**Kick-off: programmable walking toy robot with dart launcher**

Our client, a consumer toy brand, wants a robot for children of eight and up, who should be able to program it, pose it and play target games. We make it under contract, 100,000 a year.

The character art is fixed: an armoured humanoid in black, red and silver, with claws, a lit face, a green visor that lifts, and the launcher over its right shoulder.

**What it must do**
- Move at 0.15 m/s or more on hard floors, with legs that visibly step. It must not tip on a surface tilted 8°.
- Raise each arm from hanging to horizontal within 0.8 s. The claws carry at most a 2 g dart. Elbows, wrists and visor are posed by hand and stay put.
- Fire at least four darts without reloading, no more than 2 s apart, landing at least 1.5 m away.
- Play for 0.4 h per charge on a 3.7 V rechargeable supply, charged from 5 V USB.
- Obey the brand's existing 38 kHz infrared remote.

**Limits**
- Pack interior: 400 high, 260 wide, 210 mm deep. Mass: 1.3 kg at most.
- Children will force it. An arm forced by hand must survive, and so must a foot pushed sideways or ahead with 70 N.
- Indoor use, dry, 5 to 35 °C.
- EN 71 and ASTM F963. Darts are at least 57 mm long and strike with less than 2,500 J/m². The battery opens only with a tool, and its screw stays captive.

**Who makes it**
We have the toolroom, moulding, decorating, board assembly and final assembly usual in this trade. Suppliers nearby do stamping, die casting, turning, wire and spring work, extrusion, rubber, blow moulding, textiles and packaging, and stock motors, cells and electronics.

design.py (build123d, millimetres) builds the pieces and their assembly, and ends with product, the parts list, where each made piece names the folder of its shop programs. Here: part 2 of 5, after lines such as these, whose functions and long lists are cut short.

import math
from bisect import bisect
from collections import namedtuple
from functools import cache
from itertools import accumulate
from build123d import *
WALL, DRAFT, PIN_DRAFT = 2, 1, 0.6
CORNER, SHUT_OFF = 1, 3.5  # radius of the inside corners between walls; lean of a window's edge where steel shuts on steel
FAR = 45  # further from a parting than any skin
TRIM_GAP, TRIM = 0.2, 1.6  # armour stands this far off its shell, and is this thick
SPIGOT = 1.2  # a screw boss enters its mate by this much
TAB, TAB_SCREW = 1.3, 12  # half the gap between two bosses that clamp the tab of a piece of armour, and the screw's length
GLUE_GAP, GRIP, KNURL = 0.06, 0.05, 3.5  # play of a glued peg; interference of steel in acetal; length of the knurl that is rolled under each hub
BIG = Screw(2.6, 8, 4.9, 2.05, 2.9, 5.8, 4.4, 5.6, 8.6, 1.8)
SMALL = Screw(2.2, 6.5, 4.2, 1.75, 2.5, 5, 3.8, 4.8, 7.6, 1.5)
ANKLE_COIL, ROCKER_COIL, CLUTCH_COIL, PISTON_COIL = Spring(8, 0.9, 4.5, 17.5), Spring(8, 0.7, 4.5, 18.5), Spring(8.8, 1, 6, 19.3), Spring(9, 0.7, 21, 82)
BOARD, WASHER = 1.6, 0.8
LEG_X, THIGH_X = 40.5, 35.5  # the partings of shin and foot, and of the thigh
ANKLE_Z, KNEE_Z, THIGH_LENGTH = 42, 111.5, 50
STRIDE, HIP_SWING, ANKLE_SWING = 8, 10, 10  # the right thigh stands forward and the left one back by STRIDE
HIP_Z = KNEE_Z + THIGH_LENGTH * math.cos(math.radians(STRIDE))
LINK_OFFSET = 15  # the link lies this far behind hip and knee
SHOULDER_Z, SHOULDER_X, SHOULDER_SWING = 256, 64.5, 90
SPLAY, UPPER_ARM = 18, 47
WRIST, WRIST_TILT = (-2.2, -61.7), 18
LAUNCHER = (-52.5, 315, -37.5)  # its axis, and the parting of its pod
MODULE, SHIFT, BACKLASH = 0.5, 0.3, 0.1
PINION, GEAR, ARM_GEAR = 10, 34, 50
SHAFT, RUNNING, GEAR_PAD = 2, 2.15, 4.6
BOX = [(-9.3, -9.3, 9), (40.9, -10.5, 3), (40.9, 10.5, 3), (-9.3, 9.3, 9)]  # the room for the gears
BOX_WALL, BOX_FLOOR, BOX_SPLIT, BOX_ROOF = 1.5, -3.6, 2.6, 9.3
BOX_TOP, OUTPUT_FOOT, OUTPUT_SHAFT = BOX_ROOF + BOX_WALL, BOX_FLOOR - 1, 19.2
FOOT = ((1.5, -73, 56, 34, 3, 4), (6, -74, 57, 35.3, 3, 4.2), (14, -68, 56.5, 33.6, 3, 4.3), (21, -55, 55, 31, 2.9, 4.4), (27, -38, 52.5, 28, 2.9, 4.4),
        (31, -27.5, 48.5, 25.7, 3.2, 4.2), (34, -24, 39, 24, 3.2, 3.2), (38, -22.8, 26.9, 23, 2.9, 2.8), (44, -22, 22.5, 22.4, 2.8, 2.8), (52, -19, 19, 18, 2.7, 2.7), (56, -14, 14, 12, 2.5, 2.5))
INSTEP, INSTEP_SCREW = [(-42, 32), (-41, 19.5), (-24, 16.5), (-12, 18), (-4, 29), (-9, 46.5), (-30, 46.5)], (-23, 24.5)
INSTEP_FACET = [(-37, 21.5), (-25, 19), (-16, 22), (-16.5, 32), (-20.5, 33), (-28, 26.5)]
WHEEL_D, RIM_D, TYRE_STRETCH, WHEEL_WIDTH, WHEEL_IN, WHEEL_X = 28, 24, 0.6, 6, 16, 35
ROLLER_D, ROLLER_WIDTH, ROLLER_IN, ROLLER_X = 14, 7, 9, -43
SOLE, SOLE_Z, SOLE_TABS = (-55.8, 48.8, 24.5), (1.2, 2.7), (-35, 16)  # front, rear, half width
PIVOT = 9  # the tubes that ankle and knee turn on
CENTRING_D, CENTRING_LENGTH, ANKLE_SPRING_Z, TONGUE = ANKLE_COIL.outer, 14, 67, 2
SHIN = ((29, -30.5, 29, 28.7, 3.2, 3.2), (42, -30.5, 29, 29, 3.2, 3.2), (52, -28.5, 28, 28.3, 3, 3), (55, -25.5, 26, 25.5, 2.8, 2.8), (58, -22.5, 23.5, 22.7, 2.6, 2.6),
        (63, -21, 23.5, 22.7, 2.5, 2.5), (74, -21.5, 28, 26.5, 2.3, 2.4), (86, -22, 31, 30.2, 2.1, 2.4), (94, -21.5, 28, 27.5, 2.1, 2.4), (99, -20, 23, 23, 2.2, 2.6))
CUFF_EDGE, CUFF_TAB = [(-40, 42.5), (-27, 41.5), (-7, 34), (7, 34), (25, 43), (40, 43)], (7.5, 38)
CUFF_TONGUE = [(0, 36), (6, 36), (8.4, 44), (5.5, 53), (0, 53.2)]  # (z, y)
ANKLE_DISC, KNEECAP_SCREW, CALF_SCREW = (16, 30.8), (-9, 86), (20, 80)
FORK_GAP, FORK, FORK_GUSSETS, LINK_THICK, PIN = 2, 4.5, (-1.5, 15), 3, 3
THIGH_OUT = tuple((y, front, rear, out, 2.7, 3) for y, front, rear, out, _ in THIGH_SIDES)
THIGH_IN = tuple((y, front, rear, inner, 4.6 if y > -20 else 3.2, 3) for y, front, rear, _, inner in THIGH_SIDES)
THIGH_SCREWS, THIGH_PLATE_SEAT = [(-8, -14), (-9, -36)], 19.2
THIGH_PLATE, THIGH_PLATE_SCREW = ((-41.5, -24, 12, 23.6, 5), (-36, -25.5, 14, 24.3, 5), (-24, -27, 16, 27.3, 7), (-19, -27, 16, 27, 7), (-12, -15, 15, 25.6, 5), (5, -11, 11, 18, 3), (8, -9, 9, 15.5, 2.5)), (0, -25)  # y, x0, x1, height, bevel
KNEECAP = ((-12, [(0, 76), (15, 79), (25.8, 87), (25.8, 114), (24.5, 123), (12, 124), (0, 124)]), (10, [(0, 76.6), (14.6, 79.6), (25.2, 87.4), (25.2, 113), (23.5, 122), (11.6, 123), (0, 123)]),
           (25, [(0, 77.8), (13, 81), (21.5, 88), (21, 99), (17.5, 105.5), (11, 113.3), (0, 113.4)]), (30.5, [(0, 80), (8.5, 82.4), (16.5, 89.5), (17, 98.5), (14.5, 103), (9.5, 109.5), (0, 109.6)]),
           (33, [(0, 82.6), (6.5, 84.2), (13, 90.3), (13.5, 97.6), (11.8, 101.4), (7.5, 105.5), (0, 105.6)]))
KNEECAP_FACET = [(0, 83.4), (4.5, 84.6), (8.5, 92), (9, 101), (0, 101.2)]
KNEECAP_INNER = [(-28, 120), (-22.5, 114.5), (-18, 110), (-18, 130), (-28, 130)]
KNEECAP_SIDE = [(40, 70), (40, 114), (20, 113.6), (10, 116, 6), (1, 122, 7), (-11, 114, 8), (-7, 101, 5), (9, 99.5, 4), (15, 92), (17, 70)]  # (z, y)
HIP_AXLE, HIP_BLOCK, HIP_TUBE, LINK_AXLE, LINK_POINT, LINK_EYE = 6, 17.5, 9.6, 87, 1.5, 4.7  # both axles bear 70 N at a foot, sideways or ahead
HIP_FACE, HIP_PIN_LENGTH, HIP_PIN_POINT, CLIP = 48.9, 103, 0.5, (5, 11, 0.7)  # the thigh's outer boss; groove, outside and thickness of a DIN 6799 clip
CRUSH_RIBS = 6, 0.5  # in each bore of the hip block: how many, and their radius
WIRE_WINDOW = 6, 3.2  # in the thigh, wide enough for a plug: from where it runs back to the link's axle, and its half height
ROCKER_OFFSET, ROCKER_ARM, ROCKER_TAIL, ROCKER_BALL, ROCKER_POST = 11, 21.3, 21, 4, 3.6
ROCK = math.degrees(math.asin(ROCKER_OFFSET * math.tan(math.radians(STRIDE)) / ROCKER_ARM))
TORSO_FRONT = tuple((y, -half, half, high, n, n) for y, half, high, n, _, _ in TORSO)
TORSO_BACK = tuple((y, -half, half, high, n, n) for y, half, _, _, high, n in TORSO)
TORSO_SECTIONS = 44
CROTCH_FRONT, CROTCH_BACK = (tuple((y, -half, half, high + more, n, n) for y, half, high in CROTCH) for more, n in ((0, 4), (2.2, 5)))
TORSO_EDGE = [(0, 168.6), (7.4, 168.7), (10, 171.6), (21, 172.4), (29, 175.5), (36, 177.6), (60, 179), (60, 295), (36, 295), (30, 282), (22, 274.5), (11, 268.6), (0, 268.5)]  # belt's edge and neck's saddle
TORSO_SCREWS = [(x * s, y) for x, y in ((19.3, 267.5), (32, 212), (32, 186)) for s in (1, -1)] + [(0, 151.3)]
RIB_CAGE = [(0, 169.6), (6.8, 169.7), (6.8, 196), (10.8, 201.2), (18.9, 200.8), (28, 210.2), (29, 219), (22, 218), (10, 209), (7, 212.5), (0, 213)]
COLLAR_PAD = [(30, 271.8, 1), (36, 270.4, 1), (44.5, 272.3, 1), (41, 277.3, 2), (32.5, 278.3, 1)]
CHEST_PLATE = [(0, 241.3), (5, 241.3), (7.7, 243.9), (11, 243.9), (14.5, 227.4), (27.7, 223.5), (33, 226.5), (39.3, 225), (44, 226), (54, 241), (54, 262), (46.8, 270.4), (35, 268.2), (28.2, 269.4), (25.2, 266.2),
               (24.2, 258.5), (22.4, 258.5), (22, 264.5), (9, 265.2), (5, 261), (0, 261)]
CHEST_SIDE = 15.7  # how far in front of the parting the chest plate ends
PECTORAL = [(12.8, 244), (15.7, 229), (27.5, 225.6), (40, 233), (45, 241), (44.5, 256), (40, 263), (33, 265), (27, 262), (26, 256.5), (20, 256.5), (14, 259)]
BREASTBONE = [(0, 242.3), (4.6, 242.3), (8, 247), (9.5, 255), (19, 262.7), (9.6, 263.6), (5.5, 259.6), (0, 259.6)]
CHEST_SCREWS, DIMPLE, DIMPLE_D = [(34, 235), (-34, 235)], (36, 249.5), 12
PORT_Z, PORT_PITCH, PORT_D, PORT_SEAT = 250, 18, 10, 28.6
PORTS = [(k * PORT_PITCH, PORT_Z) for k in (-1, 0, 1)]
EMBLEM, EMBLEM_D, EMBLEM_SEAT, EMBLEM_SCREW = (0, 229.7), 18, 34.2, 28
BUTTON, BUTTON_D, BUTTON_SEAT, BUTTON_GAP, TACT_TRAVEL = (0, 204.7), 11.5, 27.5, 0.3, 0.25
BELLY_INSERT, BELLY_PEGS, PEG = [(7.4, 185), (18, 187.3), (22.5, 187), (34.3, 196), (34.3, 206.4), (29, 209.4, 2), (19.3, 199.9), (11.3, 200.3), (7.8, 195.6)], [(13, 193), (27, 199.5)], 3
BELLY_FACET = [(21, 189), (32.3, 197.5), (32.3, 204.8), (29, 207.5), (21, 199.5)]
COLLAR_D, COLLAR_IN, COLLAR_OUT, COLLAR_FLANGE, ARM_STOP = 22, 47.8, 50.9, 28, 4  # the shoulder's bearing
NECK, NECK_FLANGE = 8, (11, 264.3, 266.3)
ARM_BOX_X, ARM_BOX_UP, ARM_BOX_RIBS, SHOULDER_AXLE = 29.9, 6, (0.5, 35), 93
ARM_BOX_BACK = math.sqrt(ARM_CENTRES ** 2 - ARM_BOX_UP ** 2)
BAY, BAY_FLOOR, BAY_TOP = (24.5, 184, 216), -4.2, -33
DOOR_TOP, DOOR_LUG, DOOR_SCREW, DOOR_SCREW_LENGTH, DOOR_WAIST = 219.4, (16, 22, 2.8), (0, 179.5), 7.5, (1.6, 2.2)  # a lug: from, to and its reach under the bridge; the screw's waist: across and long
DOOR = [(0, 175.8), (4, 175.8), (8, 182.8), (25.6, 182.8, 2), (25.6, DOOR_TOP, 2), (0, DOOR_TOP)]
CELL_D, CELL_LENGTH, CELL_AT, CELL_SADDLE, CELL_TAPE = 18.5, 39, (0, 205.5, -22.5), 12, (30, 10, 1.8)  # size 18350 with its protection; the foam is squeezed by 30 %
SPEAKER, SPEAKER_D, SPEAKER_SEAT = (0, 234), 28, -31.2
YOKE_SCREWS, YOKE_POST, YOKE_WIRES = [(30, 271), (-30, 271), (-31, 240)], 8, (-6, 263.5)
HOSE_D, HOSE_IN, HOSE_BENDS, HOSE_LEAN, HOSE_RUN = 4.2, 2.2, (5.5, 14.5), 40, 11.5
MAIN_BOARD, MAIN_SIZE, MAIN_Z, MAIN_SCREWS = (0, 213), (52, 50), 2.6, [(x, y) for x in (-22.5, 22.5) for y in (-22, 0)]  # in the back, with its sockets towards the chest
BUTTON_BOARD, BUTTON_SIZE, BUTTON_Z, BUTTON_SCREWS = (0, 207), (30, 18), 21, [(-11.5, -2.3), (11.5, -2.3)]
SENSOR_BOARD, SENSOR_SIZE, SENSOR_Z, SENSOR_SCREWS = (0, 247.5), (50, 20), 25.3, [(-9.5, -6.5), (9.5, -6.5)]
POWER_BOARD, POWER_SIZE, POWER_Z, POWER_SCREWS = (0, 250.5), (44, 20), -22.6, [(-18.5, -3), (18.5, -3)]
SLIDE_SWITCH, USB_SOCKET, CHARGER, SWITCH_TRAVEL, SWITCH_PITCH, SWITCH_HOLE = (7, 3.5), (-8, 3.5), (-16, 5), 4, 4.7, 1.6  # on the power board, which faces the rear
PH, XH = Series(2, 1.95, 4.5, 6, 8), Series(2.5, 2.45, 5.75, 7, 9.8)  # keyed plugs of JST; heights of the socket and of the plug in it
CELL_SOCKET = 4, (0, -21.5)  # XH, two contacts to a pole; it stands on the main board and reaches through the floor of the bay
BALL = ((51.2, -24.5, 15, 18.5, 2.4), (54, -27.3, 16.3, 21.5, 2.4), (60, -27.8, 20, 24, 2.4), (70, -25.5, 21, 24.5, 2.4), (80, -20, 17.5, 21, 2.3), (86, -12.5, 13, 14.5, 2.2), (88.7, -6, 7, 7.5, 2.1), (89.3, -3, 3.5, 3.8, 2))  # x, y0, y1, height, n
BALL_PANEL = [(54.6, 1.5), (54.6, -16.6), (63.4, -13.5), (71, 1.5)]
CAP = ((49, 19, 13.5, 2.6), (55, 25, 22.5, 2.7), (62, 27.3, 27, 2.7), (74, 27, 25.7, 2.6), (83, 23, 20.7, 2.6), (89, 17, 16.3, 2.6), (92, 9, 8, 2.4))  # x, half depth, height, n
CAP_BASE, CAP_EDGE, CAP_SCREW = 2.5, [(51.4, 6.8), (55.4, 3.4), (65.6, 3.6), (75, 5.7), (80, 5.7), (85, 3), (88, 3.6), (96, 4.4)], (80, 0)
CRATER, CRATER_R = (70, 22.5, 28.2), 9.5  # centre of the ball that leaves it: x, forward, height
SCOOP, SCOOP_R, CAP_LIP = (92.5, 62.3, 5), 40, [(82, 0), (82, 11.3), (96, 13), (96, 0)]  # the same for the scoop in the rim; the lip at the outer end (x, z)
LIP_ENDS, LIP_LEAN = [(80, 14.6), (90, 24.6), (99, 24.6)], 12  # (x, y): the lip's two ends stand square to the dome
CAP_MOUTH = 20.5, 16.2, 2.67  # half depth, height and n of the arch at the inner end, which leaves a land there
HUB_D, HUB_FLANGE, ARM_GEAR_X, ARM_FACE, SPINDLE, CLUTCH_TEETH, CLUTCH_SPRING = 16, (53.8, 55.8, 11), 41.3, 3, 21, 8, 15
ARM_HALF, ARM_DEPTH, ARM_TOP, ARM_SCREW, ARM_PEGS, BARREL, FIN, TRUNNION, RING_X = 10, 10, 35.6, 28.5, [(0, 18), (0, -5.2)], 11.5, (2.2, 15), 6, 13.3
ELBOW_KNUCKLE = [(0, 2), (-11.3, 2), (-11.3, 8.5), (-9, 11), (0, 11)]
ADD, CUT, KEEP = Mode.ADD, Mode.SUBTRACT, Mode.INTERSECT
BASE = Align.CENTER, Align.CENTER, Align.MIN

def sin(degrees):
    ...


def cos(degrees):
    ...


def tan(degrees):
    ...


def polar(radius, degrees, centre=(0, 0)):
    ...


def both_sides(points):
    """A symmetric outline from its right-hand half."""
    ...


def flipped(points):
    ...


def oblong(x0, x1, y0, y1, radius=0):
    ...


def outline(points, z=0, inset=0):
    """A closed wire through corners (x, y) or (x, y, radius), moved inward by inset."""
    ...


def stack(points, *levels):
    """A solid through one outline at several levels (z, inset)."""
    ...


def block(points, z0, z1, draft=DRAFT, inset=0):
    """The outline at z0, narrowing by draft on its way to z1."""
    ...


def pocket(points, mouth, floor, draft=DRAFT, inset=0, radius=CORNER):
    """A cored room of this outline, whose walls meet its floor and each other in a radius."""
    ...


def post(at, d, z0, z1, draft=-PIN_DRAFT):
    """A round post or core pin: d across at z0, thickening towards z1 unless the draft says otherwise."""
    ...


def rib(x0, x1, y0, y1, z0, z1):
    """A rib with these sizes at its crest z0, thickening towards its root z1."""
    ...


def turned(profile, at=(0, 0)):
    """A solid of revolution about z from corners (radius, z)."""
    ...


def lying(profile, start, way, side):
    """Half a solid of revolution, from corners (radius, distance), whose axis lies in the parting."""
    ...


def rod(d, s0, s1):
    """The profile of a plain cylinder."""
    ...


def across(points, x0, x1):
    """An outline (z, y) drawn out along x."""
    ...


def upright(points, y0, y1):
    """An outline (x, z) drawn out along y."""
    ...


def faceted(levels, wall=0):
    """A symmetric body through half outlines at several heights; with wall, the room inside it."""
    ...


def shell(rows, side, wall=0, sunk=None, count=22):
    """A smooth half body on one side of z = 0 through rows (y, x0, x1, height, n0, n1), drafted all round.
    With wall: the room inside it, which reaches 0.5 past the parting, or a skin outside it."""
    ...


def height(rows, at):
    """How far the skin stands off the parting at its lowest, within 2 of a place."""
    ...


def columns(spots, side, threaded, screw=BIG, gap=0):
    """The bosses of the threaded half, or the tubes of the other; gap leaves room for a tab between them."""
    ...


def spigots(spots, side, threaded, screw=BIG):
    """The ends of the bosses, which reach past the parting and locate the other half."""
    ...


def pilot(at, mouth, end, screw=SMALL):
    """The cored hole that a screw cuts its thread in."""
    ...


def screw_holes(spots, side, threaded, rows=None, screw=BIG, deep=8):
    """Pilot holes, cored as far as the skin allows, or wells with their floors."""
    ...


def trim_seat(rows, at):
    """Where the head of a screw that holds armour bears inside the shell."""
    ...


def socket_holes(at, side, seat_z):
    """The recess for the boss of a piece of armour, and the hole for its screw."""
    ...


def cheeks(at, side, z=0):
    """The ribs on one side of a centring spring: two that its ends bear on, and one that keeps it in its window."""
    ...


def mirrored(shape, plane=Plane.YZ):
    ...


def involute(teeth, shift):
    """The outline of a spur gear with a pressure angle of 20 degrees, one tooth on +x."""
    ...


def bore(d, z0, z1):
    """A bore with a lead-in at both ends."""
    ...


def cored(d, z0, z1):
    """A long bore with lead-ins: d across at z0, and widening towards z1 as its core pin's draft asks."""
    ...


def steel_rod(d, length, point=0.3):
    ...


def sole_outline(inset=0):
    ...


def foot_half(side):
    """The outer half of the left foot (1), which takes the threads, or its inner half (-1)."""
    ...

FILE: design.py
def make_left_foot_inner():
    return foot_half(-1)


def make_right_foot_outer():
    return mirrored(foot_half(1), Plane.XY)


def make_right_foot_inner():
    return mirrored(foot_half(-1), Plane.XY)


@cache
def make_instep_left():
    boss_end = trim_seat(FOOT, INSTEP_SCREW) + SMALL.floor
    with BuildPart() as instep:
        add(shell(FOOT, 1, -TRIM_GAP - TRIM, count=30) & block(INSTEP, -1, FAR))
        add(shell(FOOT, 1, -TRIM_GAP - TRIM - 0.8, count=30) & block(INSTEP_FACET, 5, FAR))
        with BuildPart(mode=CUT):
            add(shell(FOOT, 1, -TRIM_GAP, count=30))
            add(post(INSTEP_SCREW, SMALL.boss, boss_end, FAR), mode=CUT)
        add(pilot(INSTEP_SCREW, boss_end, boss_end + 5.8), mode=CUT)
    return instep.part


def make_instep_right():
    return mirrored(make_instep_left(), Plane.XY)


def make_sole():
    """x to the rear, z up."""
    half, crank = SOLE[2], [(-2.3, SOLE_Z[0]), (-0.15, SOLE_Z[0]), (-0.05, 4.2), (2, 4.2), (1.9, 5.7), (-2.1, 5.7)]
    with BuildPart() as sole:
        add(block(sole_outline(0.2), *SOLE_Z, 0))
        for x in SOLE_TABS:  # cranked tabs that lie on the foot's lip
            for s in (1, -1):
                add(Rot(0, 0, 90) * upright([(s * (half + out), z) for out, z in crank], -60, 60) & block(oblong(x - 3, x + 3, -30, 30), 1, 6, 2 * DRAFT))
        with BuildSketch():
            for x, long, inner, wide in ((WHEEL_X, 19, WHEEL_IN, WHEEL_WIDTH), (ROLLER_X, 13, ROLLER_IN, ROLLER_WIDTH)):
                with Locations((x, inner + wide / 2), (x, -inner - wide / 2)):
                    RectangleRounded(long, wide + 1, 0.5)
        extrude(amount=4, mode=CUT)
    return sole.part


def disc_wheel(d, width):
    """Hub, web and rim."""
    middle = width / 2
    with BuildPart() as wheel:
        with BuildSketch(Plane.XZ):
            Polygon((0, 0), (2.6, 0), (2.7, middle - 0.8), (d / 2 - 1.8, middle - 0.8), (d / 2 - 1.7, 0), (d / 2, 0), (d / 2, width), (d / 2 - 1.7, width), (d / 2 - 1.8, middle + 0.8), (2.7, middle + 0.8), (2.6, width), (0, width), align=None)
        revolve(axis=Axis.Z)
        chamfer(wheel.edges().filter_by(GeomType.CIRCLE).filter_by(lambda e: e.radius > d / 2 - 0.01), 0.4)
        add(bore(SHAFT - GRIP, 0, width), mode=CUT)
    return wheel.part


def make_wheel():
    with BuildPart() as wheel:
        add(disc_wheel(RIM_D, WHEEL_WIDTH))
        add(turned([(RIM_D / 2 - 0.5, WHEEL_WIDTH / 2 - 0.8), (RIM_D / 2 + 0.3, WHEEL_WIDTH / 2), (RIM_D / 2 - 0.5, WHEEL_WIDTH / 2 + 0.8)]))  # a ring that bites into the tyre
    return wheel.part


def make_roller():
    return disc_wheel(ROLLER_D, ROLLER_WIDTH)


def make_tyre():
    with BuildPart() as tyre:
        Cylinder(WHEEL_D / 2, WHEEL_WIDTH, align=BASE)
        chamfer(tyre.edges().filter_by(GeomType.CIRCLE), 0.6)
        Cylinder((RIM_D - TYRE_STRETCH) / 2, WHEEL_WIDTH, align=BASE, mode=CUT)
    return tyre.part


# ---------------------------------------------------------------- shin, kneecap, thigh
@cache
def shin_half(side):
    """The outer half of the left shin (1), which takes the threads, or its inner half (-1)."""
    outer, ankle, knee, link = side > 0, (0, ANKLE_Z), (0, KNEE_Z), (LINK_OFFSET, KNEE_Z)
    tab_half, tab_y = CUFF_TAB
    with BuildPart() as shin:
        add(shell(SHIN, side, count=30))
        add([post(ankle, ANKLE_DISC[0], side * ANKLE_DISC[1], side * 27.5, -25), shell(SHIN, side, -0.8, count=30) & across([(side * z - side * (z == 0), y) for z, y in CUFF_TONGUE], -40, -20)])
        with BuildPart(mode=CUT):
            add(shell(SHIN, side, WALL, count=30))
            add(columns([CALF_SCREW], side, outer) + columns([KNEECAP_SCREW], side, outer, gap=TAB) + cheeks((0, ANKLE_SPRING_Z), side), mode=CUT)
            add([post(ankle, PIVOT, 0, side * FAR), post(ankle, PIVOT + 2, side * 23.4, side * FAR)], mode=CUT)
            add([rib(x - 0.6, x + 0.6, 87, 98, side * (FORK_GAP + 0.3), side * FAR) for x in FORK_GUSSETS], mode=CUT)
        with BuildPart(mode=CUT):  # the cuff's lower edge, with the tab over the instep
            add(block([*CUFF_EDGE, (40, 20), (-40, 20)], -side, side * FAR, -DRAFT, 0.3))
            add(across([(-side, tab_y - 0.1), (side * (tab_half - 1), tab_y + 0.1), (side * (tab_half + 1), 44), (-side, 44)], -40, -24), mode=CUT)
        add(spigots([CALF_SCREW, ankle], side, outer))
        with BuildSketch(Plane.XY.offset(side * FORK_GAP)):  # the fork that reaches up into the thigh
            Polygon((-6, 97.5), (LINK_OFFSET + 3, 97.5), (LINK_OFFSET + 4, KNEE_Z), (-6, KNEE_Z), align=None)
            with Locations(knee):
                Circle(7.3)
                Circle(PIVOT / 2 + (0.18 if outer else 0.12), mode=CUT)
            with Locations(link):
                Circle(4.2)
        extrude(amount=side * (FORK - FORK_GAP))
        add(post(link, 6, side * 6.5, side * (FORK - 0.5)))
        add(screw_holes([CALF_SCREW, KNEECAP_SCREW], side, outer, SHIN) + screw_holes([ankle], side, outer), mode=CUT)
        if outer:
            add(post(ankle, BIG.well, 9.5, FAR), mode=CUT)
        add([post(link, PIN + 0.02, 0, side * 5.2, 0), block(oblong(-26, -17, KNEECAP_SCREW[1] - 5.3, KNEECAP_SCREW[1] + 5.3), -side, side * (TAB + 0.35), 0)], mode=CUT)
        add(block(oblong(-6.3, LINK_OFFSET + 3.5, 96, 101), -side, side * FORK_GAP, 0), mode=CUT)  # for the wires
    return shin.part


def make_left_shin_outer():
    return shin_half(1)


def make_left_shin_inner():
    return shin_half(-1)


def make_right_shin_outer():
    return mirrored(shin_half(1), Plane.XY)


def make_right_shin_inner():
    return mirrored(shin_half(-1), Plane.XY)


KNEECAP_PIN = Plane((0, KNEECAP_SCREW[1], -KNEECAP_SCREW[0]), z_dir=(1, 0, 0))


@cache
def kneecap_blank():
    """The left one."""
    y = KNEECAP_SCREW[1]
    with BuildPart() as cap:
        add([faceted(KNEECAP), stack(both_sides(KNEECAP_FACET), (KNEECAP[-1][0], 0), (KNEECAP[-1][0] + 0.5, 0.9))])
        with BuildPart(mode=CUT):
            add(faceted(KNEECAP, WALL))
            add(rib(-TAB - 0.2, TAB + 0.2, y - 4.8, y + 4.8, 20, FAR), mode=CUT)
        add(across(KNEECAP_SIDE, -30, 30), mode=KEEP)
        add([block(oblong(-19.5, 19.5, 101, 130), 0, 21.5), block(KNEECAP_INNER, -15, 21, -DRAFT)], mode=CUT)  # open above for the thigh
        add([Rot(0, 90, 0) * shell(SHIN, s, -TRIM_GAP - 0.1, count=30) for s in (1, -1)], mode=CUT)
        add(block(oblong(-TAB + 0.12, TAB - 0.12, y - 4.5, y + 4.5), -KNEECAP_SCREW[0] - 4, 24, -0.55))
    return cap.part


def make_left_kneecap():
    with BuildPart() as cap:
        add(kneecap_blank())
        with Locations(KNEECAP_PIN):
            Cylinder(BIG.clear / 2, 4, mode=CUT)
    return cap.part


def make_right_kneecap():
    return mirrored(make_left_kneecap())


def arc_slot(radius, d, middle, half):
    with BuildSketch() as slot:
        SlotArc(Edge.make_three_point_arc(*(polar(radius, middle + a) for a in (-half, 0, half))), d)
    return slot.sketch


@cache
def thigh_half(side):
    """The outer half of the left thigh (1), which takes the threads, or its inner half (-1). The hip's axis is z."""
    outer, knee, middle, (window, window_half) = side > 0, (0, -THIGH_LENGTH), LEG_X - THIGH_X, WIRE_WINDOW
    rows, face = (THIGH_OUT, HIP_FACE - THIGH_X) if outer else (THIGH_IN, HIP_BLOCK + 0.2 - THIGH_X)
    guide, ahead, behind = (LINK_OFFSET - 5, LINK_OFFSET + 5, -10.7, -9.3), LINK_OFFSET - LINK_EYE - 0.7, LINK_OFFSET + LINK_EYE + 0.4  # ribs that hold the link where its axle finds it
    with BuildPart() as thigh:
        add(shell(rows, side, count=32))
        with BuildPart(mode=CUT):
            add(shell(rows, side, WALL, count=32))
            add(columns(THIGH_SCREWS, side, outer) + [post((0, 0), HIP_TUBE, 0, side * FAR), post(knee, PIVOT, 0, side * FAR)], mode=CUT)
            add([post(knee, PIVOT + 2.2, middle + side * (FORK + 0.2) if outer else 0, side * FAR)], mode=CUT)
            if outer:
                add([post(THIGH_PLATE_SCREW, SMALL.boss, THIGH_PLATE_SEAT - 8, FAR), rib(*guide, middle + LINK_THICK / 2 + 0.3, FAR)], mode=CUT)
                add([rib(x0, x1, -3, 3, middle - LINK_THICK / 2, FAR) for x0, x1 in ((ahead - 1.2, ahead), (behind, behind + 5))], mode=CUT)
            else:
                add([block(oblong(-ROCKER_OFFSET - 5, -ROCKER_OFFSET + 5, -3.8, 3.8, 1), -11, -FAR, -PIN_DRAFT), rib(*guide, 0, -FAR)], mode=CUT)
        add(spigots([*THIGH_SCREWS, knee], side, outer))
        add(screw_holes(THIGH_SCREWS, side, outer, rows) + screw_holes([knee], side, outer), mode=CUT)
        if outer:
            add([post((0, 0), CLIP[1] - 0.4, face, face - 2.2), post(THIGH_PLATE_SCREW, SMALL.tube - 0.6, THIGH_PLATE_SEAT, THIGH_PLATE_SEAT - 2)])
            add([pilot(THIGH_PLATE_SCREW, THIGH_PLATE_SEAT, THIGH_PLATE_SEAT - 6.4), post(knee, BIG.well, 10, FAR), post((0, 0), CLIP[1] + 1.4, face, FAR)], mode=CUT)
            with BuildPart(mode=CUT):  # the mouth for the shin's fork
                add(block([(-10, -56), (-10, -65), (LINK_OFFSET + 13, -65), (LINK_OFFSET + 13, -47), (LINK_OFFSET + 6, -47), (LINK_OFFSET - 3, -56)], -1, middle + FORK + 0.4))
                add(post(knee, PIVOT + 3, -2, FAR, 0), mode=CUT)
        else:
            add([post((0, 0), HIP_TUBE - 0.6, face, -13), block(oblong(*guide), -1, middle - LINK_THICK / 2 - 0.3, PIN_DRAFT, 0.1)])
            extrude(Pos(0, 0, -5) * arc_slot(LINK_OFFSET, HIP_AXLE + 0.1, 0, HIP_SWING), -FAR, mode=CUT)  # its ends are the hip's stops
            add([block(oblong(-ROCKER_OFFSET - 3.2, -ROCKER_OFFSET + 3.2, -ROCKER_BALL / 2 - 0.1, ROCKER_BALL / 2 + 0.1, 1), -10, -FAR, -PIN_DRAFT),
                 block(oblong(window, LINK_OFFSET, -window_half, window_half, 0.6), -5, -FAR, 0)], mode=CUT)
        add(cored(HIP_AXLE + 0.1, face, 0), mode=CUT)  # the thigh bears on the pin at its two faces
    return thigh.part


def make_left_thigh_outer():
    return thigh_half(1)


def make_left_thigh_inner():
    return thigh_half(-1)


def make_right_thigh_outer():
    return mirrored(thigh_half(1), Plane.XY)


def make_right_thigh_inner():
    return mirrored(thigh_half(-1), Plane.XY)


def bevelled(rows, base, wall=0):
    """A body with flat sides, bevels and a flat roof through rows (y, x0, x1, height, bevel); with wall, the room inside it."""
    wires = []
    for k, (y, x0, x1, high, bevel) in enumerate(rows):
        end = (k == 0) - (k == len(rows) - 1)
        slope = max(abs(other[1] - x0) / abs(other[0] - y) for other in rows[max(k - 1, 0):k + 2] if other[0] != y)
        x0, x1, high, bevel = x0 + wall * math.hypot(1, slope), x1 - wall, high - wall, bevel - wall / 2
        points = [(x0, base - wall), (x1, base - wall), (x1 - 0.6, high - bevel), (x1 - 0.6 - bevel, high), (x0 + 0.6 + bevel, high), (x0 + 0.6, high - bevel)]
        wires.append(Wire.make_polygon([(x, y + end * (wall + z * tan(DRAFT)), z) for x, z in points]))
    return Solid.make_loft(wires, ruled=True)


@cache
def make_left_thigh_plate():
    """Goes on last, over the clip of the hip pin; its screw lies in a well on the side."""
    floor, base = THIGH_PLATE_SEAT + SMALL.floor, 4
    with BuildPart() as plate:
        add(bevelled(THIGH_PLATE, base))
        with BuildPart(mode=CUT) as room:
            add(bevelled(THIGH_PLATE, base, TRIM))
            fillet(room.edges().filter_by(lambda edge: edge.center().Z > base), CORNER)
        add(shell(THIGH_OUT, 1, -TRIM_GAP, count=32), mode=CUT)
        add(post(THIGH_PLATE_SCREW, SMALL.tube, THIGH_PLATE_SEAT, 25.9))
        add([post(THIGH_PLATE_SCREW, SMALL.well, floor, FAR), post(THIGH_PLATE_SCREW, SMALL.clear, 10, FAR, 0)], mode=CUT)
    return plate.part


def make_right_thigh_plate():
    return mirrored(make_left_thigh_plate(), Plane.XY)


def make_leg_link():
    """With the thigh it makes a parallelogram, which keeps the shin upright within 1 degree."""
    low, small = (0, -THIGH_LENGTH), PIN / 2 + 1.9
    with BuildPart() as link:
        with BuildSketch():
            Circle(LINK_EYE)
            with Locations(low):
                Circle(small)
            Polygon((-LINK_EYE + 1, 0), (0.2 - small, low[1]), (small - 0.2, low[1]), (LINK_EYE - 1, 0), align=None)
        extrude(amount=LINK_THICK / 2, both=True)
        add([Pos(*at) * bore(d + 0.1, -LINK_THICK / 2, LINK_THICK / 2) for at, d in (((0, 0), HIP_AXLE), (low, PIN))], mode=CUT)
    return link.part


def make_link_pin():
    return steel_rod(PIN, 10)


def make_link_axle():
    return steel_rod(HIP_AXLE, LINK_AXLE, LINK_POINT)


HIP_GROOVES = [(HIP_PIN_LENGTH / 2 + s * (HIP_FACE + 0.1), HIP_PIN_LENGTH / 2 + s * (HIP_FACE + 0.2 + CLIP[2])) for s in (1, -1)]


def make_hip_pin():
    """One axle for both legs, with a groove for a clip outside each."""
    with BuildPart() as pin:
        add(steel_rod(HIP_AXLE, HIP_PIN_LENGTH, HIP_PIN_POINT))
        add([turned([(CLIP[0] / 2, a), (HIP_AXLE, a), (HIP_AXLE, b), (CLIP[0] / 2, b)]) for a, b in HIP_GROOVES], mode=CUT)
    return pin.part


def make_hip_block():
    """Two tubes for the hip pin and the links' axle, and the rocker's post. Crush ribs in the drafted bores grip the steel from end to end."""
    link, r, collar, (ribs, nose) = (LINK_OFFSET, 0), ROCKER_POST / 2, ROCKER_OFFSET - TONGUE - 0.2, CRUSH_RIBS
    waist, mouth = HIP_AXLE / 2 + 0.02, HIP_AXLE / 2 + 0.02 + HIP_BLOCK * tan(PIN_DRAFT)
    hole = [(waist, 0), (mouth, HIP_BLOCK - 0.3), (mouth + 0.3, HIP_BLOCK + 0.1), (0, HIP_BLOCK + 0.1)]
    crush = [(nose + (HIP_BLOCK - 1.3) * tan(PIN_DRAFT), 0), (nose, HIP_BLOCK - 1.3), (nose - 0.3, HIP_BLOCK - 0.4), (0, HIP_BLOCK - 0.4)]
    both_ends = lambda half: [*half, *((r, -z) for r, z in half[:0:-1])]
    with BuildPart() as hip:
        for s in (1, -1):
            add([block(oblong(2, LINK_OFFSET - 2, -1.7, 1.7), 0, s * 8), block([(0.2 - collar, -3.1), (0, -3.9), (0, 3.9), (0.2 - collar, 3.1)], 0, s * 1.2)])  # webs
            add([post(at, HIP_TUBE - 0.3, s * HIP_BLOCK, 0, -DRAFT) for at in ((0, 0), link)])
        add(Rot(0, -90, 0) * turned([(0, 2), (r, 2), (r, collar - 1.8), (r + 1.1, collar - 1.2), (r + 1.1, collar), (r, collar), (r, 17.5), (r - 0.5, 18), (0, 18)]))
        add([turned(both_ends(hole), at) for at in ((0, 0), link)], mode=CUT)
        with Locations((0, 0), link), PolarLocations(HIP_AXLE / 2 - GRIP + nose, ribs):
            add(turned(both_ends(crush)))
    return hip.part


def make_rocker():
    """Sends one thigh back as the other goes forward."""
    half = CENTRING_LENGTH / 2
    with BuildPart() as rocker:
        with BuildSketch():
            Polygon((-ROCKER_ARM, -1.2), (0, -4.7), (ROCKER_ARM, -1.2), (ROCKER_ARM, 1.2), (0, 4.7), (-ROCKER_ARM, 1.2), align=None)
        extrude(amount=1.5, both=True)
        with BuildSketch():
            Circle(5)
            Polygon((-3, 0), (3, 0), (3, 11), (half + 3, ROCKER_TAIL - 6), (half + 3, ROCKER_TAIL + 7), (-half - 3, ROCKER_TAIL + 7), (-half - 3, ROCKER_TAIL - 6), (-3, 11), align=None)
            with Locations((0, ROCKER_TAIL)):
                Rectangle(CENTRING_LENGTH, CENTRING_D + 1.4, mode=CUT)
        extrude(amount=TONGUE, both=True)
        with Locations((ROCKER_ARM, 0), (-ROCKER_ARM, 0)):
            Sphere(ROCKER_BALL / 2)
        add(bore(ROCKER_POST + 0.2, -TONGUE, TONGUE), mode=CUT)
    return rocker.part


def coil(size, length):
    with BuildPart() as spring:
        Cylinder(size.outer / 2, length, align=BASE)
        Cylinder(size.outer / 2 - size.wire, length, align=BASE, mode=CUT)
    return spring.part


ROCKER_SPRING = round(CENTRING_LENGTH - (ROCKER_TAIL + CENTRING_D / 2) * tan(ROCK), 1)  # squeezed by the stride


def make_ankle_spring():
    return coil(ANKLE_COIL, CENTRING_LENGTH)


def make_rocker_spring():
    return coil(ROCKER_COIL, ROCKER_SPRING)


# ---------------------------------------------------------------- torso
def on_board(centre, spots, facing=1):
    """Places on a board, in the coordinates of the shell that carries it."""
    return [(centre[0] + facing * x, centre[1] + y) for x, y in spots]


def torso_skin(side, wall=0):
    return shell(TORSO_FRONT if side > 0 else TORSO_BACK, side, wall, count=TORSO_SECTIONS)


def torso_body(side, wall=0):
    """Chest, belt and crotch; with wall, the room inside them."""
    return [torso_skin(side, wall) & block(both_sides(TORSO_EDGE), -side, side * FAR, inset=wall), shell(CROTCH_FRONT if side > 0 else CROTCH_BACK, side, wall, count=12)]


def box_side(along):
    """Half the width of the gearbox, so far along it from its output."""
    return BOX[3][1] + (BOX[2][1] - BOX[3][1]) * (along - BOX[3][0]) / (BOX[2][0] - BOX[3][0]) + BOX_WALL + 0.2


def torso_openings(side):
    """What both halves leave free for shoulders, neck and hose."""
    neck = block(oblong(-NECK - 0.05, NECK + 0.05, 265, 272), side * (NECK + 0.1), -side, -SHUT_OFF)
    return [*(lying(rod(COLLAR_D + 0.4, 44, 53), (0, SHOULDER_Z), (s, 0), side) for s in (1, -1)), neck,
            lying(rod(HOSE_D + 0.1, -1, HOSE_RUN), HOSE_FOOT, (sin(HOSE_LEAN), cos(HOSE_LEAN)), side)]


def collars(side):
    return [lying(rod(COLLAR_FLANGE + 2.8, 43, 53), (0, SHOULDER_Z), (s, 0), side) & block(oblong(s * 42, s * COLLAR_OUT, 235, 275), 0, side * 17) for s in (1, -1)]


def flange_rooms(side):
    return [lying(rod(COLLAR_FLANGE + 1, 42, 49), (0, SHOULDER_Z), (s, 0), side) for s in (1, -1)]


def thrust_pads(side):
    """What the shoulders' flanges bear on, and the ribs that stop them."""
    return [piece for s in (1, -1) for piece in (block(oblong(s * (COLLAR_IN + 0.1), s * 55, SHOULDER_Z - 15.5, SHOULDER_Z + 17), -side, side * FAR, -0.8),
                                                 rib(s * 45.7, s * 50, SHOULDER_Z + side * 0.05, SHOULDER_Z + side * (ARM_STOP - 0.05), side * (COLLAR_D / 2 + 0.4), side * FAR))]


ROCKER_WINDOW = (0, HIP_Z + ROCKER_TAIL)


@cache
def make_torso_front():
    chest_seat, box_y = trim_seat(TORSO_FRONT, CHEST_SCREWS[0]), SHOULDER_Z + ARM_BOX_UP
    boards = [(at, z + BOARD) for centre, z, spots in ((BUTTON_BOARD, BUTTON_Z, BUTTON_SCREWS), (SENSOR_BOARD, SENSOR_Z, SENSOR_SCREWS)) for at in on_board(centre, spots)]
    pegs = [(s * x, y) for x, y in BELLY_PEGS for s in (1, -1)]
    with BuildPart() as front:
        add(torso_body(1) + collars(1))
        add(torso_skin(1, -0.6) & block(both_sides(RIB_CAGE), 15, FAR))
        add([torso_skin(1, -0.6) & block(pad, 3, FAR) for pad in (COLLAR_PAD, flipped(COLLAR_PAD))])
        add(post(EMBLEM, EMBLEM_D + 3.2, 36, 33.4, -15))
        with BuildPart(mode=CUT):
            add(torso_body(1, WALL) + flange_rooms(1))
            add(columns(TORSO_SCREWS, 1, True) + cheeks(ROCKER_WINDOW, 1, ROCKER_OFFSET) + thrust_pads(1) + [rib(-2, 2, 147, 150.5, 0.5, FAR)], mode=CUT)
            add([post(at, SMALL.boss, z, FAR) for at, z in boards] + [post(at, SMALL.tube + 0.6, chest_seat, FAR) for at in CHEST_SCREWS], mode=CUT)
            add([post(at, PORT_D + 3.4, PORT_SEAT, FAR) for at in PORTS] + [post(at, PEG + 3, height(TORSO_FRONT, at) - 3.6, FAR) for at in pegs], mode=CUT)
            add([post(BUTTON, BUTTON_D + 5.6, BUTTON_SEAT - 1, FAR), post(EMBLEM, SMALL.tube + 0.6, EMBLEM_SCREW, FAR), post(EMBLEM, EMBLEM_D + 3, EMBLEM_SEAT - 1.8, FAR),
                 post((0, HIP_Z), ROCKER_POST + 3.6, ROCKER_OFFSET + TONGUE + 0.2, FAR)], mode=CUT)
            add([rib(s * 29.5, s * 35.5, box_y - k - 0.7, box_y - k + 0.7, -1, FAR) for k in ARM_BOX_RIBS for s in (1, -1)], mode=CUT)
        add(spigots(TORSO_SCREWS, 1, True))
        add([rib(s * 29.7, s * 35.3, box_y - k - 0.6, box_y - k + 0.6, box_side(k) - ARM_BOX_BACK, 1) for k in ARM_BOX_RIBS for s in (1, -1)])  # hold the gearboxes down
        add(torso_openings(1) + screw_holes(TORSO_SCREWS, 1, True, deep=14), mode=CUT)
        add([pilot(at, z, z + 5.6) for at, z in boards] + [socket_holes(at, 1, chest_seat) for at in CHEST_SCREWS] + [socket_holes(EMBLEM, 1, EMBLEM_SCREW)], mode=CUT)
        add([post(at, PORT_D + 0.3, 25, FAR) for at in PORTS] + [post(at, PEG + GLUE_GAP, height(TORSO_FRONT, at) - 4, FAR) for at in pegs] + [post(EMBLEM, EMBLEM_D + 0.3, EMBLEM_SEAT, FAR)], mode=CUT)
        add(turned([(0, 25), (BUTTON_D / 2 + 1.6, 25), (BUTTON_D / 2 + 1.6, BUTTON_SEAT), (BUTTON_D / 2 + 0.15, BUTTON_SEAT), (BUTTON_D / 2 + 0.2, 29.4), (BUTTON_D / 2 + 2.2, 31.4), (BUTTON_D / 2 + 2.4, 35), (0, 35)], BUTTON), mode=CUT)
        add([post((0, HIP_Z), ROCKER_POST + 0.05, 18.1, 10), *(block(oblong(s * 12, s * 22, HIP_Z - 5, HIP_Z + 5), -1, 15) for s in (1, -1))], mode=CUT)
    return front.part

@cache
def make_torso_back():
    half, low, high = BAY
    box_y, board_face, (lug_in, lug_out, reach), (_, cell_y, cell_z) = SHOULDER_Z + ARM_BOX_UP, POWER_Z - BOARD, DOOR_LUG, CELL_AT
    main_screws, cell_socket = on_board(MAIN_BOARD, MAIN_SCREWS, -1), on_board(MAIN_BOARD, CELL_SOCKET[1:], -1)[0]
    board_screws, (switch, usb) = on_board(POWER_BOARD, POWER_SCREWS, -1), on_board(POWER_BOARD, [SLIDE_SWITCH, USB_SOCKET], -1)
    cradles = []
    for s in (1, -1):
        inner, outer, middle = s * (ARM_BOX_X + BOX_FLOOR - BOX_WALL - 0.2), s * (ARM_BOX_X + BOX_TOP + 0.2), s * (ARM_BOX_X + BOX_SPLIT)
        cradles += [rib(middle - 5, middle + 5, box_y - k - 0.7, box_y - k + 0.7, -ARM_BOX_BACK - box_side(k), -FAR) for k in ARM_BOX_RIBS]
        cradles += [rib(x, x + way * 1.3, y - 2, y + 2, -19, -FAR) for x, way in ((inner, -s), (outer, s)) for y in (box_y - 8, box_y - 21.2)]
        cradles += [rib(middle - 1.5, middle + 2.5, y, y + way * 1.3, -10, -FAR) for y, way in ((box_y - BOX[0][0] + BOX_WALL + 0.3, 1), (box_y - BOX[1][0] - BOX_WALL - 0.3, -1))]
    with BuildPart() as back:
        add([*torso_body(-1), *collars(-1), block(both_sides(DOOR), -19, BAY_TOP - TRIM, inset=-1.9)])
        add([block(oblong(s * (lug_in - 2.2), s * (lug_out + 2.2), DOOR_TOP, DOOR_TOP + reach + 2.2, 1), BAY_TOP - TRIM, -29, -DRAFT) for s in (1, -1)])  # bridges over the door's lugs
        add([post(at, YOKE_POST, LAUNCHER[2], -22) for at in YOKE_SCREWS])
        with BuildPart(mode=CUT):
            add([*torso_body(-1, WALL), *flange_rooms(-1), block(both_sides(DOOR), -18, BAY_TOP + 1.7, inset=0.1)])
            add(columns(TORSO_SCREWS, -1, False) + cheeks(ROCKER_WINDOW, -1, ROCKER_OFFSET) + thrust_pads(-1) + cradles, mode=CUT)
            add([block(oblong(-half - 1.8, half + 1.8, low - 1.8, high + 1.8, 3), BAY_FLOOR + 1.8, -FAR, -DRAFT), post(SPEAKER, SPEAKER_D + 3.2, SPEAKER_SEAT + 2.5, -FAR)], mode=CUT)
            add([post(at, SMALL.boss, board_face, -FAR) for at in board_screws] + [post(DOOR_SCREW, SMALL.boss, BAY_TOP + 8, -FAR)] + [post(at, YOKE_POST + 0.4, -27.5, -FAR) for at in YOKE_SCREWS], mode=CUT)
            add([rib(s * half, s * x, y - 0.7, y + 0.7, BAY_FLOOR, -FAR) for x, y in TORSO_SCREWS[2:6:2] for s in (1, -1)], mode=CUT)  # tie the bay to the tubes beside it
        add([Pos(0, 0, LAUNCHER[2]) * spigot for spigot in spigots(YOKE_SCREWS, 1, True)])
        add([cheek & block(oblong(-12, 12, 170, 195), -0.5, FAR, 0) for cheek in cheeks(ROCKER_WINDOW, -1, ROCKER_OFFSET)])
        add(torso_openings(-1) + screw_holes(TORSO_SCREWS, -1, False), mode=CUT)
        add([pocket(oblong(-half, half, low, high), -FAR, BAY_FLOOR, inset=-(FAR + BAY_FLOOR) * tan(DRAFT)), block(both_sides(DOOR), BAY_TOP, -FAR, -DRAFT, -0.2)], mode=CUT)
        add([post(at, SMALL.boss, z, BAY_FLOOR + 0.9) for at in main_screws for z in (MAIN_Z - BOARD, BAY_FLOOR - 2.2)])
        with BuildPart():  # saddles and end stops for the cell
            add([rib(s * CELL_SADDLE - 0.7, s * CELL_SADDLE + 0.7, cell_y - CELL_D / 2 - 1.3, high + 1, cell_z + 1, BAY_FLOOR + 0.5) for s in (1, -1)])
            with Locations(Plane(CELL_AT, z_dir=(1, 0, 0))):
                Cylinder(CELL_D / 2 + 0.03, CELL_LENGTH, mode=CUT)
            add([rib(s * (CELL_LENGTH / 2 + 0.4), s * (half + 1), cell_y - 0.7, cell_y + 0.7, cell_z - 4, BAY_FLOOR + 0.5) for s in (1, -1)])
        add([pilot(at, board_face, board_face - 5.8) for at in board_screws] + [pilot(at, MAIN_Z - BOARD, MAIN_Z - BOARD - 5.8) for at in main_screws], mode=CUT)
        add([pilot(DOOR_SCREW, BAY_TOP, BAY_TOP + 6.6)] + [pilot(at, LAUNCHER[2] - SPIGOT, -29.5, BIG) for at in YOKE_SCREWS], mode=CUT)
        for s in (1, -1):  # for a lug: a notch from outside, and a window from inside that passes it
            add(block(oblong(s * (lug_in - 0.5), s * (lug_out + 0.5), high - 1, DOOR_TOP + 0.1), BAY_TOP + 2, BAY_TOP - 0.5, -DRAFT), mode=CUT)
            add(block(oblong(s * (lug_in - 0.2), s * (lug_out + 0.2), high + 2.5, DOOR_TOP + reach + 0.4), BAY_TOP, -27, -DRAFT), mode=CUT)
        add(turned([(0, -27), (SPEAKER_D / 2 + 0.2, -27), (SPEAKER_D / 2 + 0.1, SPEAKER_SEAT), (SPEAKER_D / 2 - 2, SPEAKER_SEAT), (SPEAKER_D / 2 - 2.1, SPEAKER_SEAT - 1), (0, SPEAKER_SEAT - 1.6)], SPEAKER), mode=CUT)
        add([block(oblong(-long, long, SPEAKER[1] + y - 0.9, SPEAKER[1] + y + 0.9, 0.8), -30, -FAR, -DRAFT) for y, long in ((-8.5, 6), (-5.1, 9.3), (-1.7, 10.6), (1.7, 10.6), (5.1, 9.3), (8.5, 6))], mode=CUT)
        add([block(oblong(x - long, x + long, y - wide, y + wide, 1), -30, -FAR, -DRAFT) for (x, y), long, wide in ((switch, 4.6, 2), (usb, 5.8, 4.5), (YOKE_WIRES, 6.7, 2.7))], mode=CUT)
        add(Pos(*cell_socket) * block(socket_outline(CELL_SOCKET[0], XH), BAY_FLOOR + 2.5, BAY_FLOOR - 1, -DRAFT, -0.3), mode=CUT)
        notch = [(1, HIP_Z - HIP_TUBE / 2 - 0.15), (-LINK_OFFSET - HIP_TUBE / 2, HIP_Z - HIP_TUBE / 2 + 0.03, 4.6), (-LINK_OFFSET - HIP_TUBE / 2, HIP_Z + HIP_TUBE / 2 - 0.03, 4.6), (1, HIP_Z + HIP_TUBE / 2 + 0.15)]
        add([across(notch, s * 12, s * 22) for s in (1, -1)], mode=CUT)  # for the hip block
    return back.part


def make_chest_plate():
    boss_end, outer = trim_seat(TORSO_FRONT, CHEST_SCREWS[0]) + SMALL.floor, -TRIM_GAP - TRIM
    with BuildPart() as plate:
        add(torso_skin(1, outer) & block(both_sides(CHEST_PLATE), CHEST_SIDE, FAR))
        add([torso_skin(1, outer - 1.4) & block(panel, CHEST_SIDE + 1, FAR) for panel in (PECTORAL, flipped(PECTORAL), both_sides(BREASTBONE))])
        add([post(at, PORT_D + 2.2, 39.6, 31, -15) for at in PORTS])
        add([post((s * DIMPLE[0], DIMPLE[1]), DIMPLE_D - 5, 24, FAR, -15) - torso_skin(1, outer + 0.5) for s in (1, -1)], mode=CUT)
        with BuildPart(mode=CUT):
            add(torso_skin(1, -TRIM_GAP))
            add([post(at, SMALL.boss, boss_end, FAR) for at in CHEST_SCREWS], mode=CUT)
        add([post(at, SMALL.boss - 0.04, boss_end, 30, 0) for at in CHEST_SCREWS])
        add([post(at, PORT_D + 0.3, 30, FAR) for at in PORTS] + [pilot(at, boss_end, boss_end + 5.8) for at in CHEST_SCREWS], mode=CUT)
    return plate.part


def make_port_window():
    """Passes infrared; the sensor board holds its flange on the seat."""
    r, flange = PORT_D / 2, SENSOR_Z + BOARD - PORT_SEAT + 0.05
    with BuildPart() as window:
        with BuildSketch(Plane.XZ):
            with BuildLine():
                Polyline((0, 7.2), (1, 7.2), (r - 1.45, 6.7), (r - 1.3, flange + 1.3), (r - 0.4, flange + 0.6), (r - 0.35, flange), (r + 1.2, flange), (r + 1.2, 0), (r, 0), (r - 0.1, 8.6), (r - 1.4, 8.6), (r - 1.6, 7.9))
                ThreePointArc((r - 1.6, 7.9), (2, 8.6), (0.5, 8.9))
                Polyline((0.5, 8.9), (0, 8.9), (0, 7.2))
            make_face()
        revolve(axis=Axis.Z)
    return window.part


def make_emblem():
    r, boss_end = EMBLEM_D / 2, EMBLEM_SCREW + SMALL.floor - EMBLEM_SEAT
    with BuildPart() as emblem:
        with BuildSketch(Plane.XZ):
            with BuildLine():
                Polyline((1, 3.3), (0, 3.3), (0, 1), (SMALL.pilot / 2, 1), (SMALL.pilot / 2, boss_end + 0.05), (SMALL.boss / 2, boss_end + 0.05), (SMALL.boss / 2 + 0.05, 0), (r, 0), (r - 0.1, 2), (r - 0.8, 2.7), (r - 1.6, 2.2))
                ThreePointArc((r - 1.6, 2.2), (4, 3), (1, 3.3))
            make_face()
        revolve(axis=Axis.Z)
    return emblem.part


def make_power_button():
    r, stem = BUTTON_D / 2, BUTTON_Z + BOARD + 5 + BUTTON_GAP - BUTTON_SEAT
    with BuildPart() as button:
        with BuildSketch(Plane.XZ):
            with BuildLine():
                Polyline((1, 4.3), (0, 4.3), (0, stem), (1.6, stem), (1.7, 2.4), (r - 1.3, 2.2), (r - 1.2, -1.2), (r + 1.3, -1.2), (r + 1.3, 0), (r, 0), (r - 0.1, 3.2), (r - 0.6, 3.7))
                ThreePointArc((r - 0.6, 3.7), (3, 4.15), (1, 4.3))
            make_face()
        revolve(axis=Axis.Z)
    return button.part


@cache
def make_left_belly_insert():
    with BuildPart() as insert:
        add(torso_skin(1, -TRIM_GAP - TRIM) & block(BELLY_INSERT, 17, FAR))
        add(torso_skin(1, -TRIM_GAP - TRIM - 1.4) & block(BELLY_FACET, 18, FAR))
        with BuildPart(mode=CUT):
            add(torso_skin(1, -TRIM_GAP))
            add([post(at, PEG, height(TORSO_FRONT, at) - 3.4, FAR) for at in BELLY_PEGS], mode=CUT)
    return insert.part


def make_right_belly_insert():
    return mirrored(make_left_belly_insert())


def make_battery_door():
    """Hooks under two bridges. The thread of its one screw is driven through the narrow hole once, and then keeps the screw in the door."""
    lug_in, lug_out, reach = DOOR_LUG
    crank = [(-0.5, DOOR_TOP - 3.6), (1.6, DOOR_TOP - 3.4), (1.6, DOOR_TOP + reach - 0.1), (0.6, DOOR_TOP + reach), (0.1, DOOR_TOP + reach - 0.8), (0.1, DOOR_TOP), (-0.5, DOOR_TOP)]
    with BuildPart() as door:
        add(block(both_sides(DOOR), 0, -TRIM, 0))
        add([across(crank, s * lug_in, s * lug_out) for s in (1, -1)])
        add(post(DOOR_SCREW, SMALL.pilot + 0.1, 1, -3, 0), mode=CUT)
        add([rib(-8, 8, y - 0.5, y + 0.5, -TRIM - 0.5, -1) for y in (188, 190.5, 193)])  # for the thumb
    return door.part


# ---------------------------------------------------------------- shoulder: the origin lies on its axis, in the middle of the robot
UPPER_ARM_AT = Pos(SHOULDER_X, 0) * Rot(0, 0, SPLAY) * Pos(0, -UPPER_ARM)  # the elbow
SHOULDER_SCREW = polar(UPPER_ARM - ARM_SCREW, SPLAY - 90, (SHOULDER_X, 0))


def ball(side, wall=0):
    return Rot(0, 0, -90) * shell(tuple((x, -y1, -y0, high, n, n) for x, y0, y1, high, n in BALL), side, wall)


@cache
def shoulder_half(side):
    """The front half of the left shoulder (1), which takes the threads, or its back half (-1)."""
    front, (key_in, key_out, key) = side > 0, HUB_FLANGE
    flange = lying(rod(COLLAR_FLANGE, 44, 49), (0, 0), (1, 0), side) & block(oblong(45.6, COLLAR_IN - 0.2, -15, 15), 0, side * 15, 0.8)
    with BuildPart() as shoulder:
        add([ball(side), ball(side, -0.5) & block(BALL_PANEL, side * 8, side * FAR)])
        with BuildPart(mode=CUT):
            add([ball(side, WALL), UPPER_ARM_AT * block(oblong(-ARM_HALF - 0.35, ARM_HALF + 0.35, 10, ARM_TOP), -side, side * (ARM_DEPTH + 0.15))])
            add(columns([SHOULDER_SCREW], side, front) + columns([CAP_SCREW], side, front, gap=TAB), mode=CUT)
            add([UPPER_ARM_AT * rib(s * ARM_HALF, s * (ARM_HALF + 1.3), 12, ARM_TOP - 0.6, -side * 1.2, side * FAR) for s in (1, -1)], mode=CUT)  # grip the upper arm
            add([rib(50, key_out + 1.7, s * (key + 0.3), s * (key + 1.7), -side, side * FAR) for s in (1, -1)], mode=CUT)  # key the hub's flange
            add([rib(key_out + 0.35, key_out + 1.6, s * (key - 3), s * (key + 1), -side, side * FAR) for s in (1, -1)], mode=CUT)
            add(rib(50, key_in - 0.3, -key - 1, key + 1, -side, side * FAR), mode=CUT)
        add([flange, lying(rod(COLLAR_D, 46.5, 52.5), (0, 0), (1, 0), side), *spigots([SHOULDER_SCREW], side, front)])
        add(screw_holes([SHOULDER_SCREW, CAP_SCREW], side, front, deep=16), mode=CUT)
        add([lying(rod(HUB_D + 0.3, 40, key_in + 0.5), (0, 0), (1, 0), side), block(oblong(CAP_SCREW[0] - 4.7, CAP_SCREW[0] + 4.7, 6, 25), -side, side * (TAB + 0.3), 0)], mode=CUT)
        add(block(oblong(44, COLLAR_IN - 0.1, -side * 16, side * (ARM_STOP + 0.02)), -side, side * 16, 0) - lying(rod(COLLAR_D + 0.2, 40, 50), (0, 0), (1, 0), side), mode=CUT)  # the torso's stop runs here
    return shoulder.part


def make_left_shoulder_front():
    return shoulder_half(1)


def make_left_shoulder_back():
    return shoulder_half(-1)


def make_right_shoulder_front():
    return mirrored(shoulder_half(1))


def make_right_shoulder_back():
    return mirrored(shoulder_half(-1))


CAP_PIN = Plane((CAP_SCREW[0], 0, CAP_SCREW[1]), z_dir=(0, 1, 0))


@cache
def shoulder_cap_blank():
    """x outward, z up."""
    dome = lambda wall=0, rows=CAP, count=22: Pos(0, 0, CAP_BASE) * Rot(0, 0, -90) * shell(tuple((x, -half, half, high, n, n) for x, half, high, n in rows), 1, wall, count=count)
    craters = lambda r: [Pos(CRATER[0], s * CRATER[1], CRATER[2]) * Rot(s * 45 + 90, 0, 0) * Solid.make_sphere(r) for s in (1, -1)]
    x = CAP_SCREW[0]
    with BuildPart() as cap:
        add([dome(), dome(-0.7) & upright(CAP_LIP, -30, 30) & block([*LIP_ENDS, *((x, -y) for x, y in LIP_ENDS[::-1])], 0, 14, LIP_LEAN)])
        add(upright([*CAP_EDGE, (96, 40), (CAP_EDGE[0][0] + 0.6, 40)], -30, 30), mode=KEEP)
        with BuildPart(mode=CUT):
            add([dome(TRIM), dome(0, [(x, *CAP_MOUTH) for x in (50, 54)], 2)])
            add([*craters(CRATER_R + TRIM), block(oblong(x - 4.2, x + 4.2, -TAB + 0.12, TAB - 0.12), -4, FAR, -0.55)], mode=CUT)
        add(craters(CRATER_R) + [Pos(SCOOP[0], s * SCOOP[1], SCOOP[2]) * Solid.make_sphere(SCOOP_R) for s in (1, -1)], mode=CUT)
        add(block(oblong(x - 4.2, x + 4.2, -TAB + 0.12, TAB - 0.12), -4, 12, -0.55))
    return cap.part


def make_shoulder_cap():
    with BuildPart() as cap:
        add(shoulder_cap_blank())
        with Locations(CAP_PIN):
            Cylinder(BIG.clear / 2, 4, mode=CUT)
    return cap.part


# ---------------------------------------------------------------- the clutch that lets a forced arm slip; z outward from the gear's inner face
def clutch_teeth(z, way, turn):
    """Ramps that rise 1 from the face z, and flank by flank fill the gaps of those on the other face."""
    pitch, teeth = 360 / CLUTCH_TEETH, []
    for k in range(CLUTCH_TEETH):
        corners = lambda half, level, inner, outer: outline([(r, s * r * tan(half)) for r, s in ((inner, -1), (outer, -1), (outer, 1), (inner, 1))], level)
        teeth.append(Rot(0, 0, turn + k * pitch) * Solid.make_loft([corners(pitch / 4 + 4.2, z - way * 0.1, 4.5, 7.4), corners(pitch / 4 - 4.8, z + way * 0.95, 4.6, 7.3)], ruled=True))
    return teeth


def make_arm_gear():
    end, r, bearing = ARM_FACE + SPINDLE, PIN / 2 + 0.04, SHOULDER_AXLE / 2 - ARM_GEAR_X + 0.6
    with BuildPart() as gear:
        extrude(involute(ARM_GEAR, -SHIFT), ARM_FACE)
        add([post((0, 0), 5.6, end, ARM_FACE - 0.5, -0.5), *clutch_teeth(ARM_FACE, 1, 0)])
        add([pilot((0, 0), end, end - 9, BIG), turned([(0, -0.1), (r + 0.5, -0.1), (r, 0.5), (r, bearing), (r - 0.2, bearing + 0.3), (r - 0.3, end - 10.5), (0, end - 10.5)])], mode=CUT)
    return gear.part


def make_arm_hub():
    face, floor = ARM_FACE + 1, ARM_FACE + SPINDLE - CLUTCH_SPRING
    key_in, key_out, key = HUB_FLANGE[0] - ARM_GEAR_X, HUB_FLANGE[1] - ARM_GEAR_X, HUB_FLANGE[2]
    with BuildPart() as hub:
        add([post((0, 0), HUB_D, key_out - 0.5, face, 0.5), block(oblong(-9.5, 9.5, -key, key, 2), key_in, key_out, 0), *clutch_teeth(face, -1, 180 / CLUTCH_TEETH)])
        add([post((0, 0), 9.6, floor, FAR), post((0, 0), 6.15, 0, FAR, 0), post((0, 0), 8, floor - 3, 0)], mode=CUT)
    return hub.part


def make_clutch_spring():
    return coil(CLUTCH_COIL, CLUTCH_SPRING)


# ---------------------------------------------------------------- upper arm: the elbow's axis is z
@cache
def upper_arm_half(side):
    """The half that faces the robot's left (1), with the pegs, or the one that faces its right (-1)."""
    bar, (fin, reach) = oblong(-ARM_DEPTH, ARM_DEPTH, 2, ARM_TOP), FIN
    drum = lambda r, top, edge: turned([(0, 0), (r, 0), (r - 0.15, side * (top - edge)), (r - 0.15 - edge, side * top), (0, side * top)])
    with BuildPart() as arm:
        add([stack(bar, (0, 0), (side * 5.4, 0.1), (side * 5.5, 0.9), (side * (ARM_HALF - 2), 1), (side * (ARM_HALF - 0.1), 2.8)), drum(BARREL, ARM_HALF, 1.2)])
        add(stack(ELBOW_KNUCKLE, (0, 0), (side * (ARM_HALF - 1.2), 0.15), (side * ARM_HALF, 1.35)))
        add([post((0, 0), TRUNNION - 0.02, side * (RING_X + 1.3), side * 9), block(oblong(-fin, fin, -reach, -10), 0, side * 4)])
        with BuildPart(mode=CUT):
            add([stack(bar, (-side, 2.4), (side * (ARM_HALF - 3), 2.6), (side * (ARM_HALF - 1.9), 3.7)), drum(BARREL - 1.8, ARM_HALF - 1.8, 0.5)])
            add([post(at, PEG + 2.8, -side, side * FAR) for at in ARM_PEGS], mode=CUT)
        add([post(at, PEG, 1, -3.5, 0) for at in ARM_PEGS] if side > 0 else [post(at, PEG + GLUE_GAP, 1, -4, 0) for at in ARM_PEGS], mode=ADD if side > 0 else CUT)
        add([lying(rod(d, 5, 12), (0, ARM_SCREW), (way, 0), side) for way, d in ((-1, BIG.boss + 0.3), (1, BIG.tube + 0.3))], mode=CUT)  # the shoulder's screw passes here
        add(post((0, 0), 2.6, side * (RING_X - 0.3), side * 7), mode=CUT)
    return arm.part


def make_upper_arm_left():
    return upper_arm_half(1)


def make_upper_arm_right():
    return upper_arm_half(-1)


# ---------------------------------------------------------------- forearm: the elbow's axis is x
HAND_AT = Pos(*WRIST) * Rot(0, 0, -WRIST_TILT)
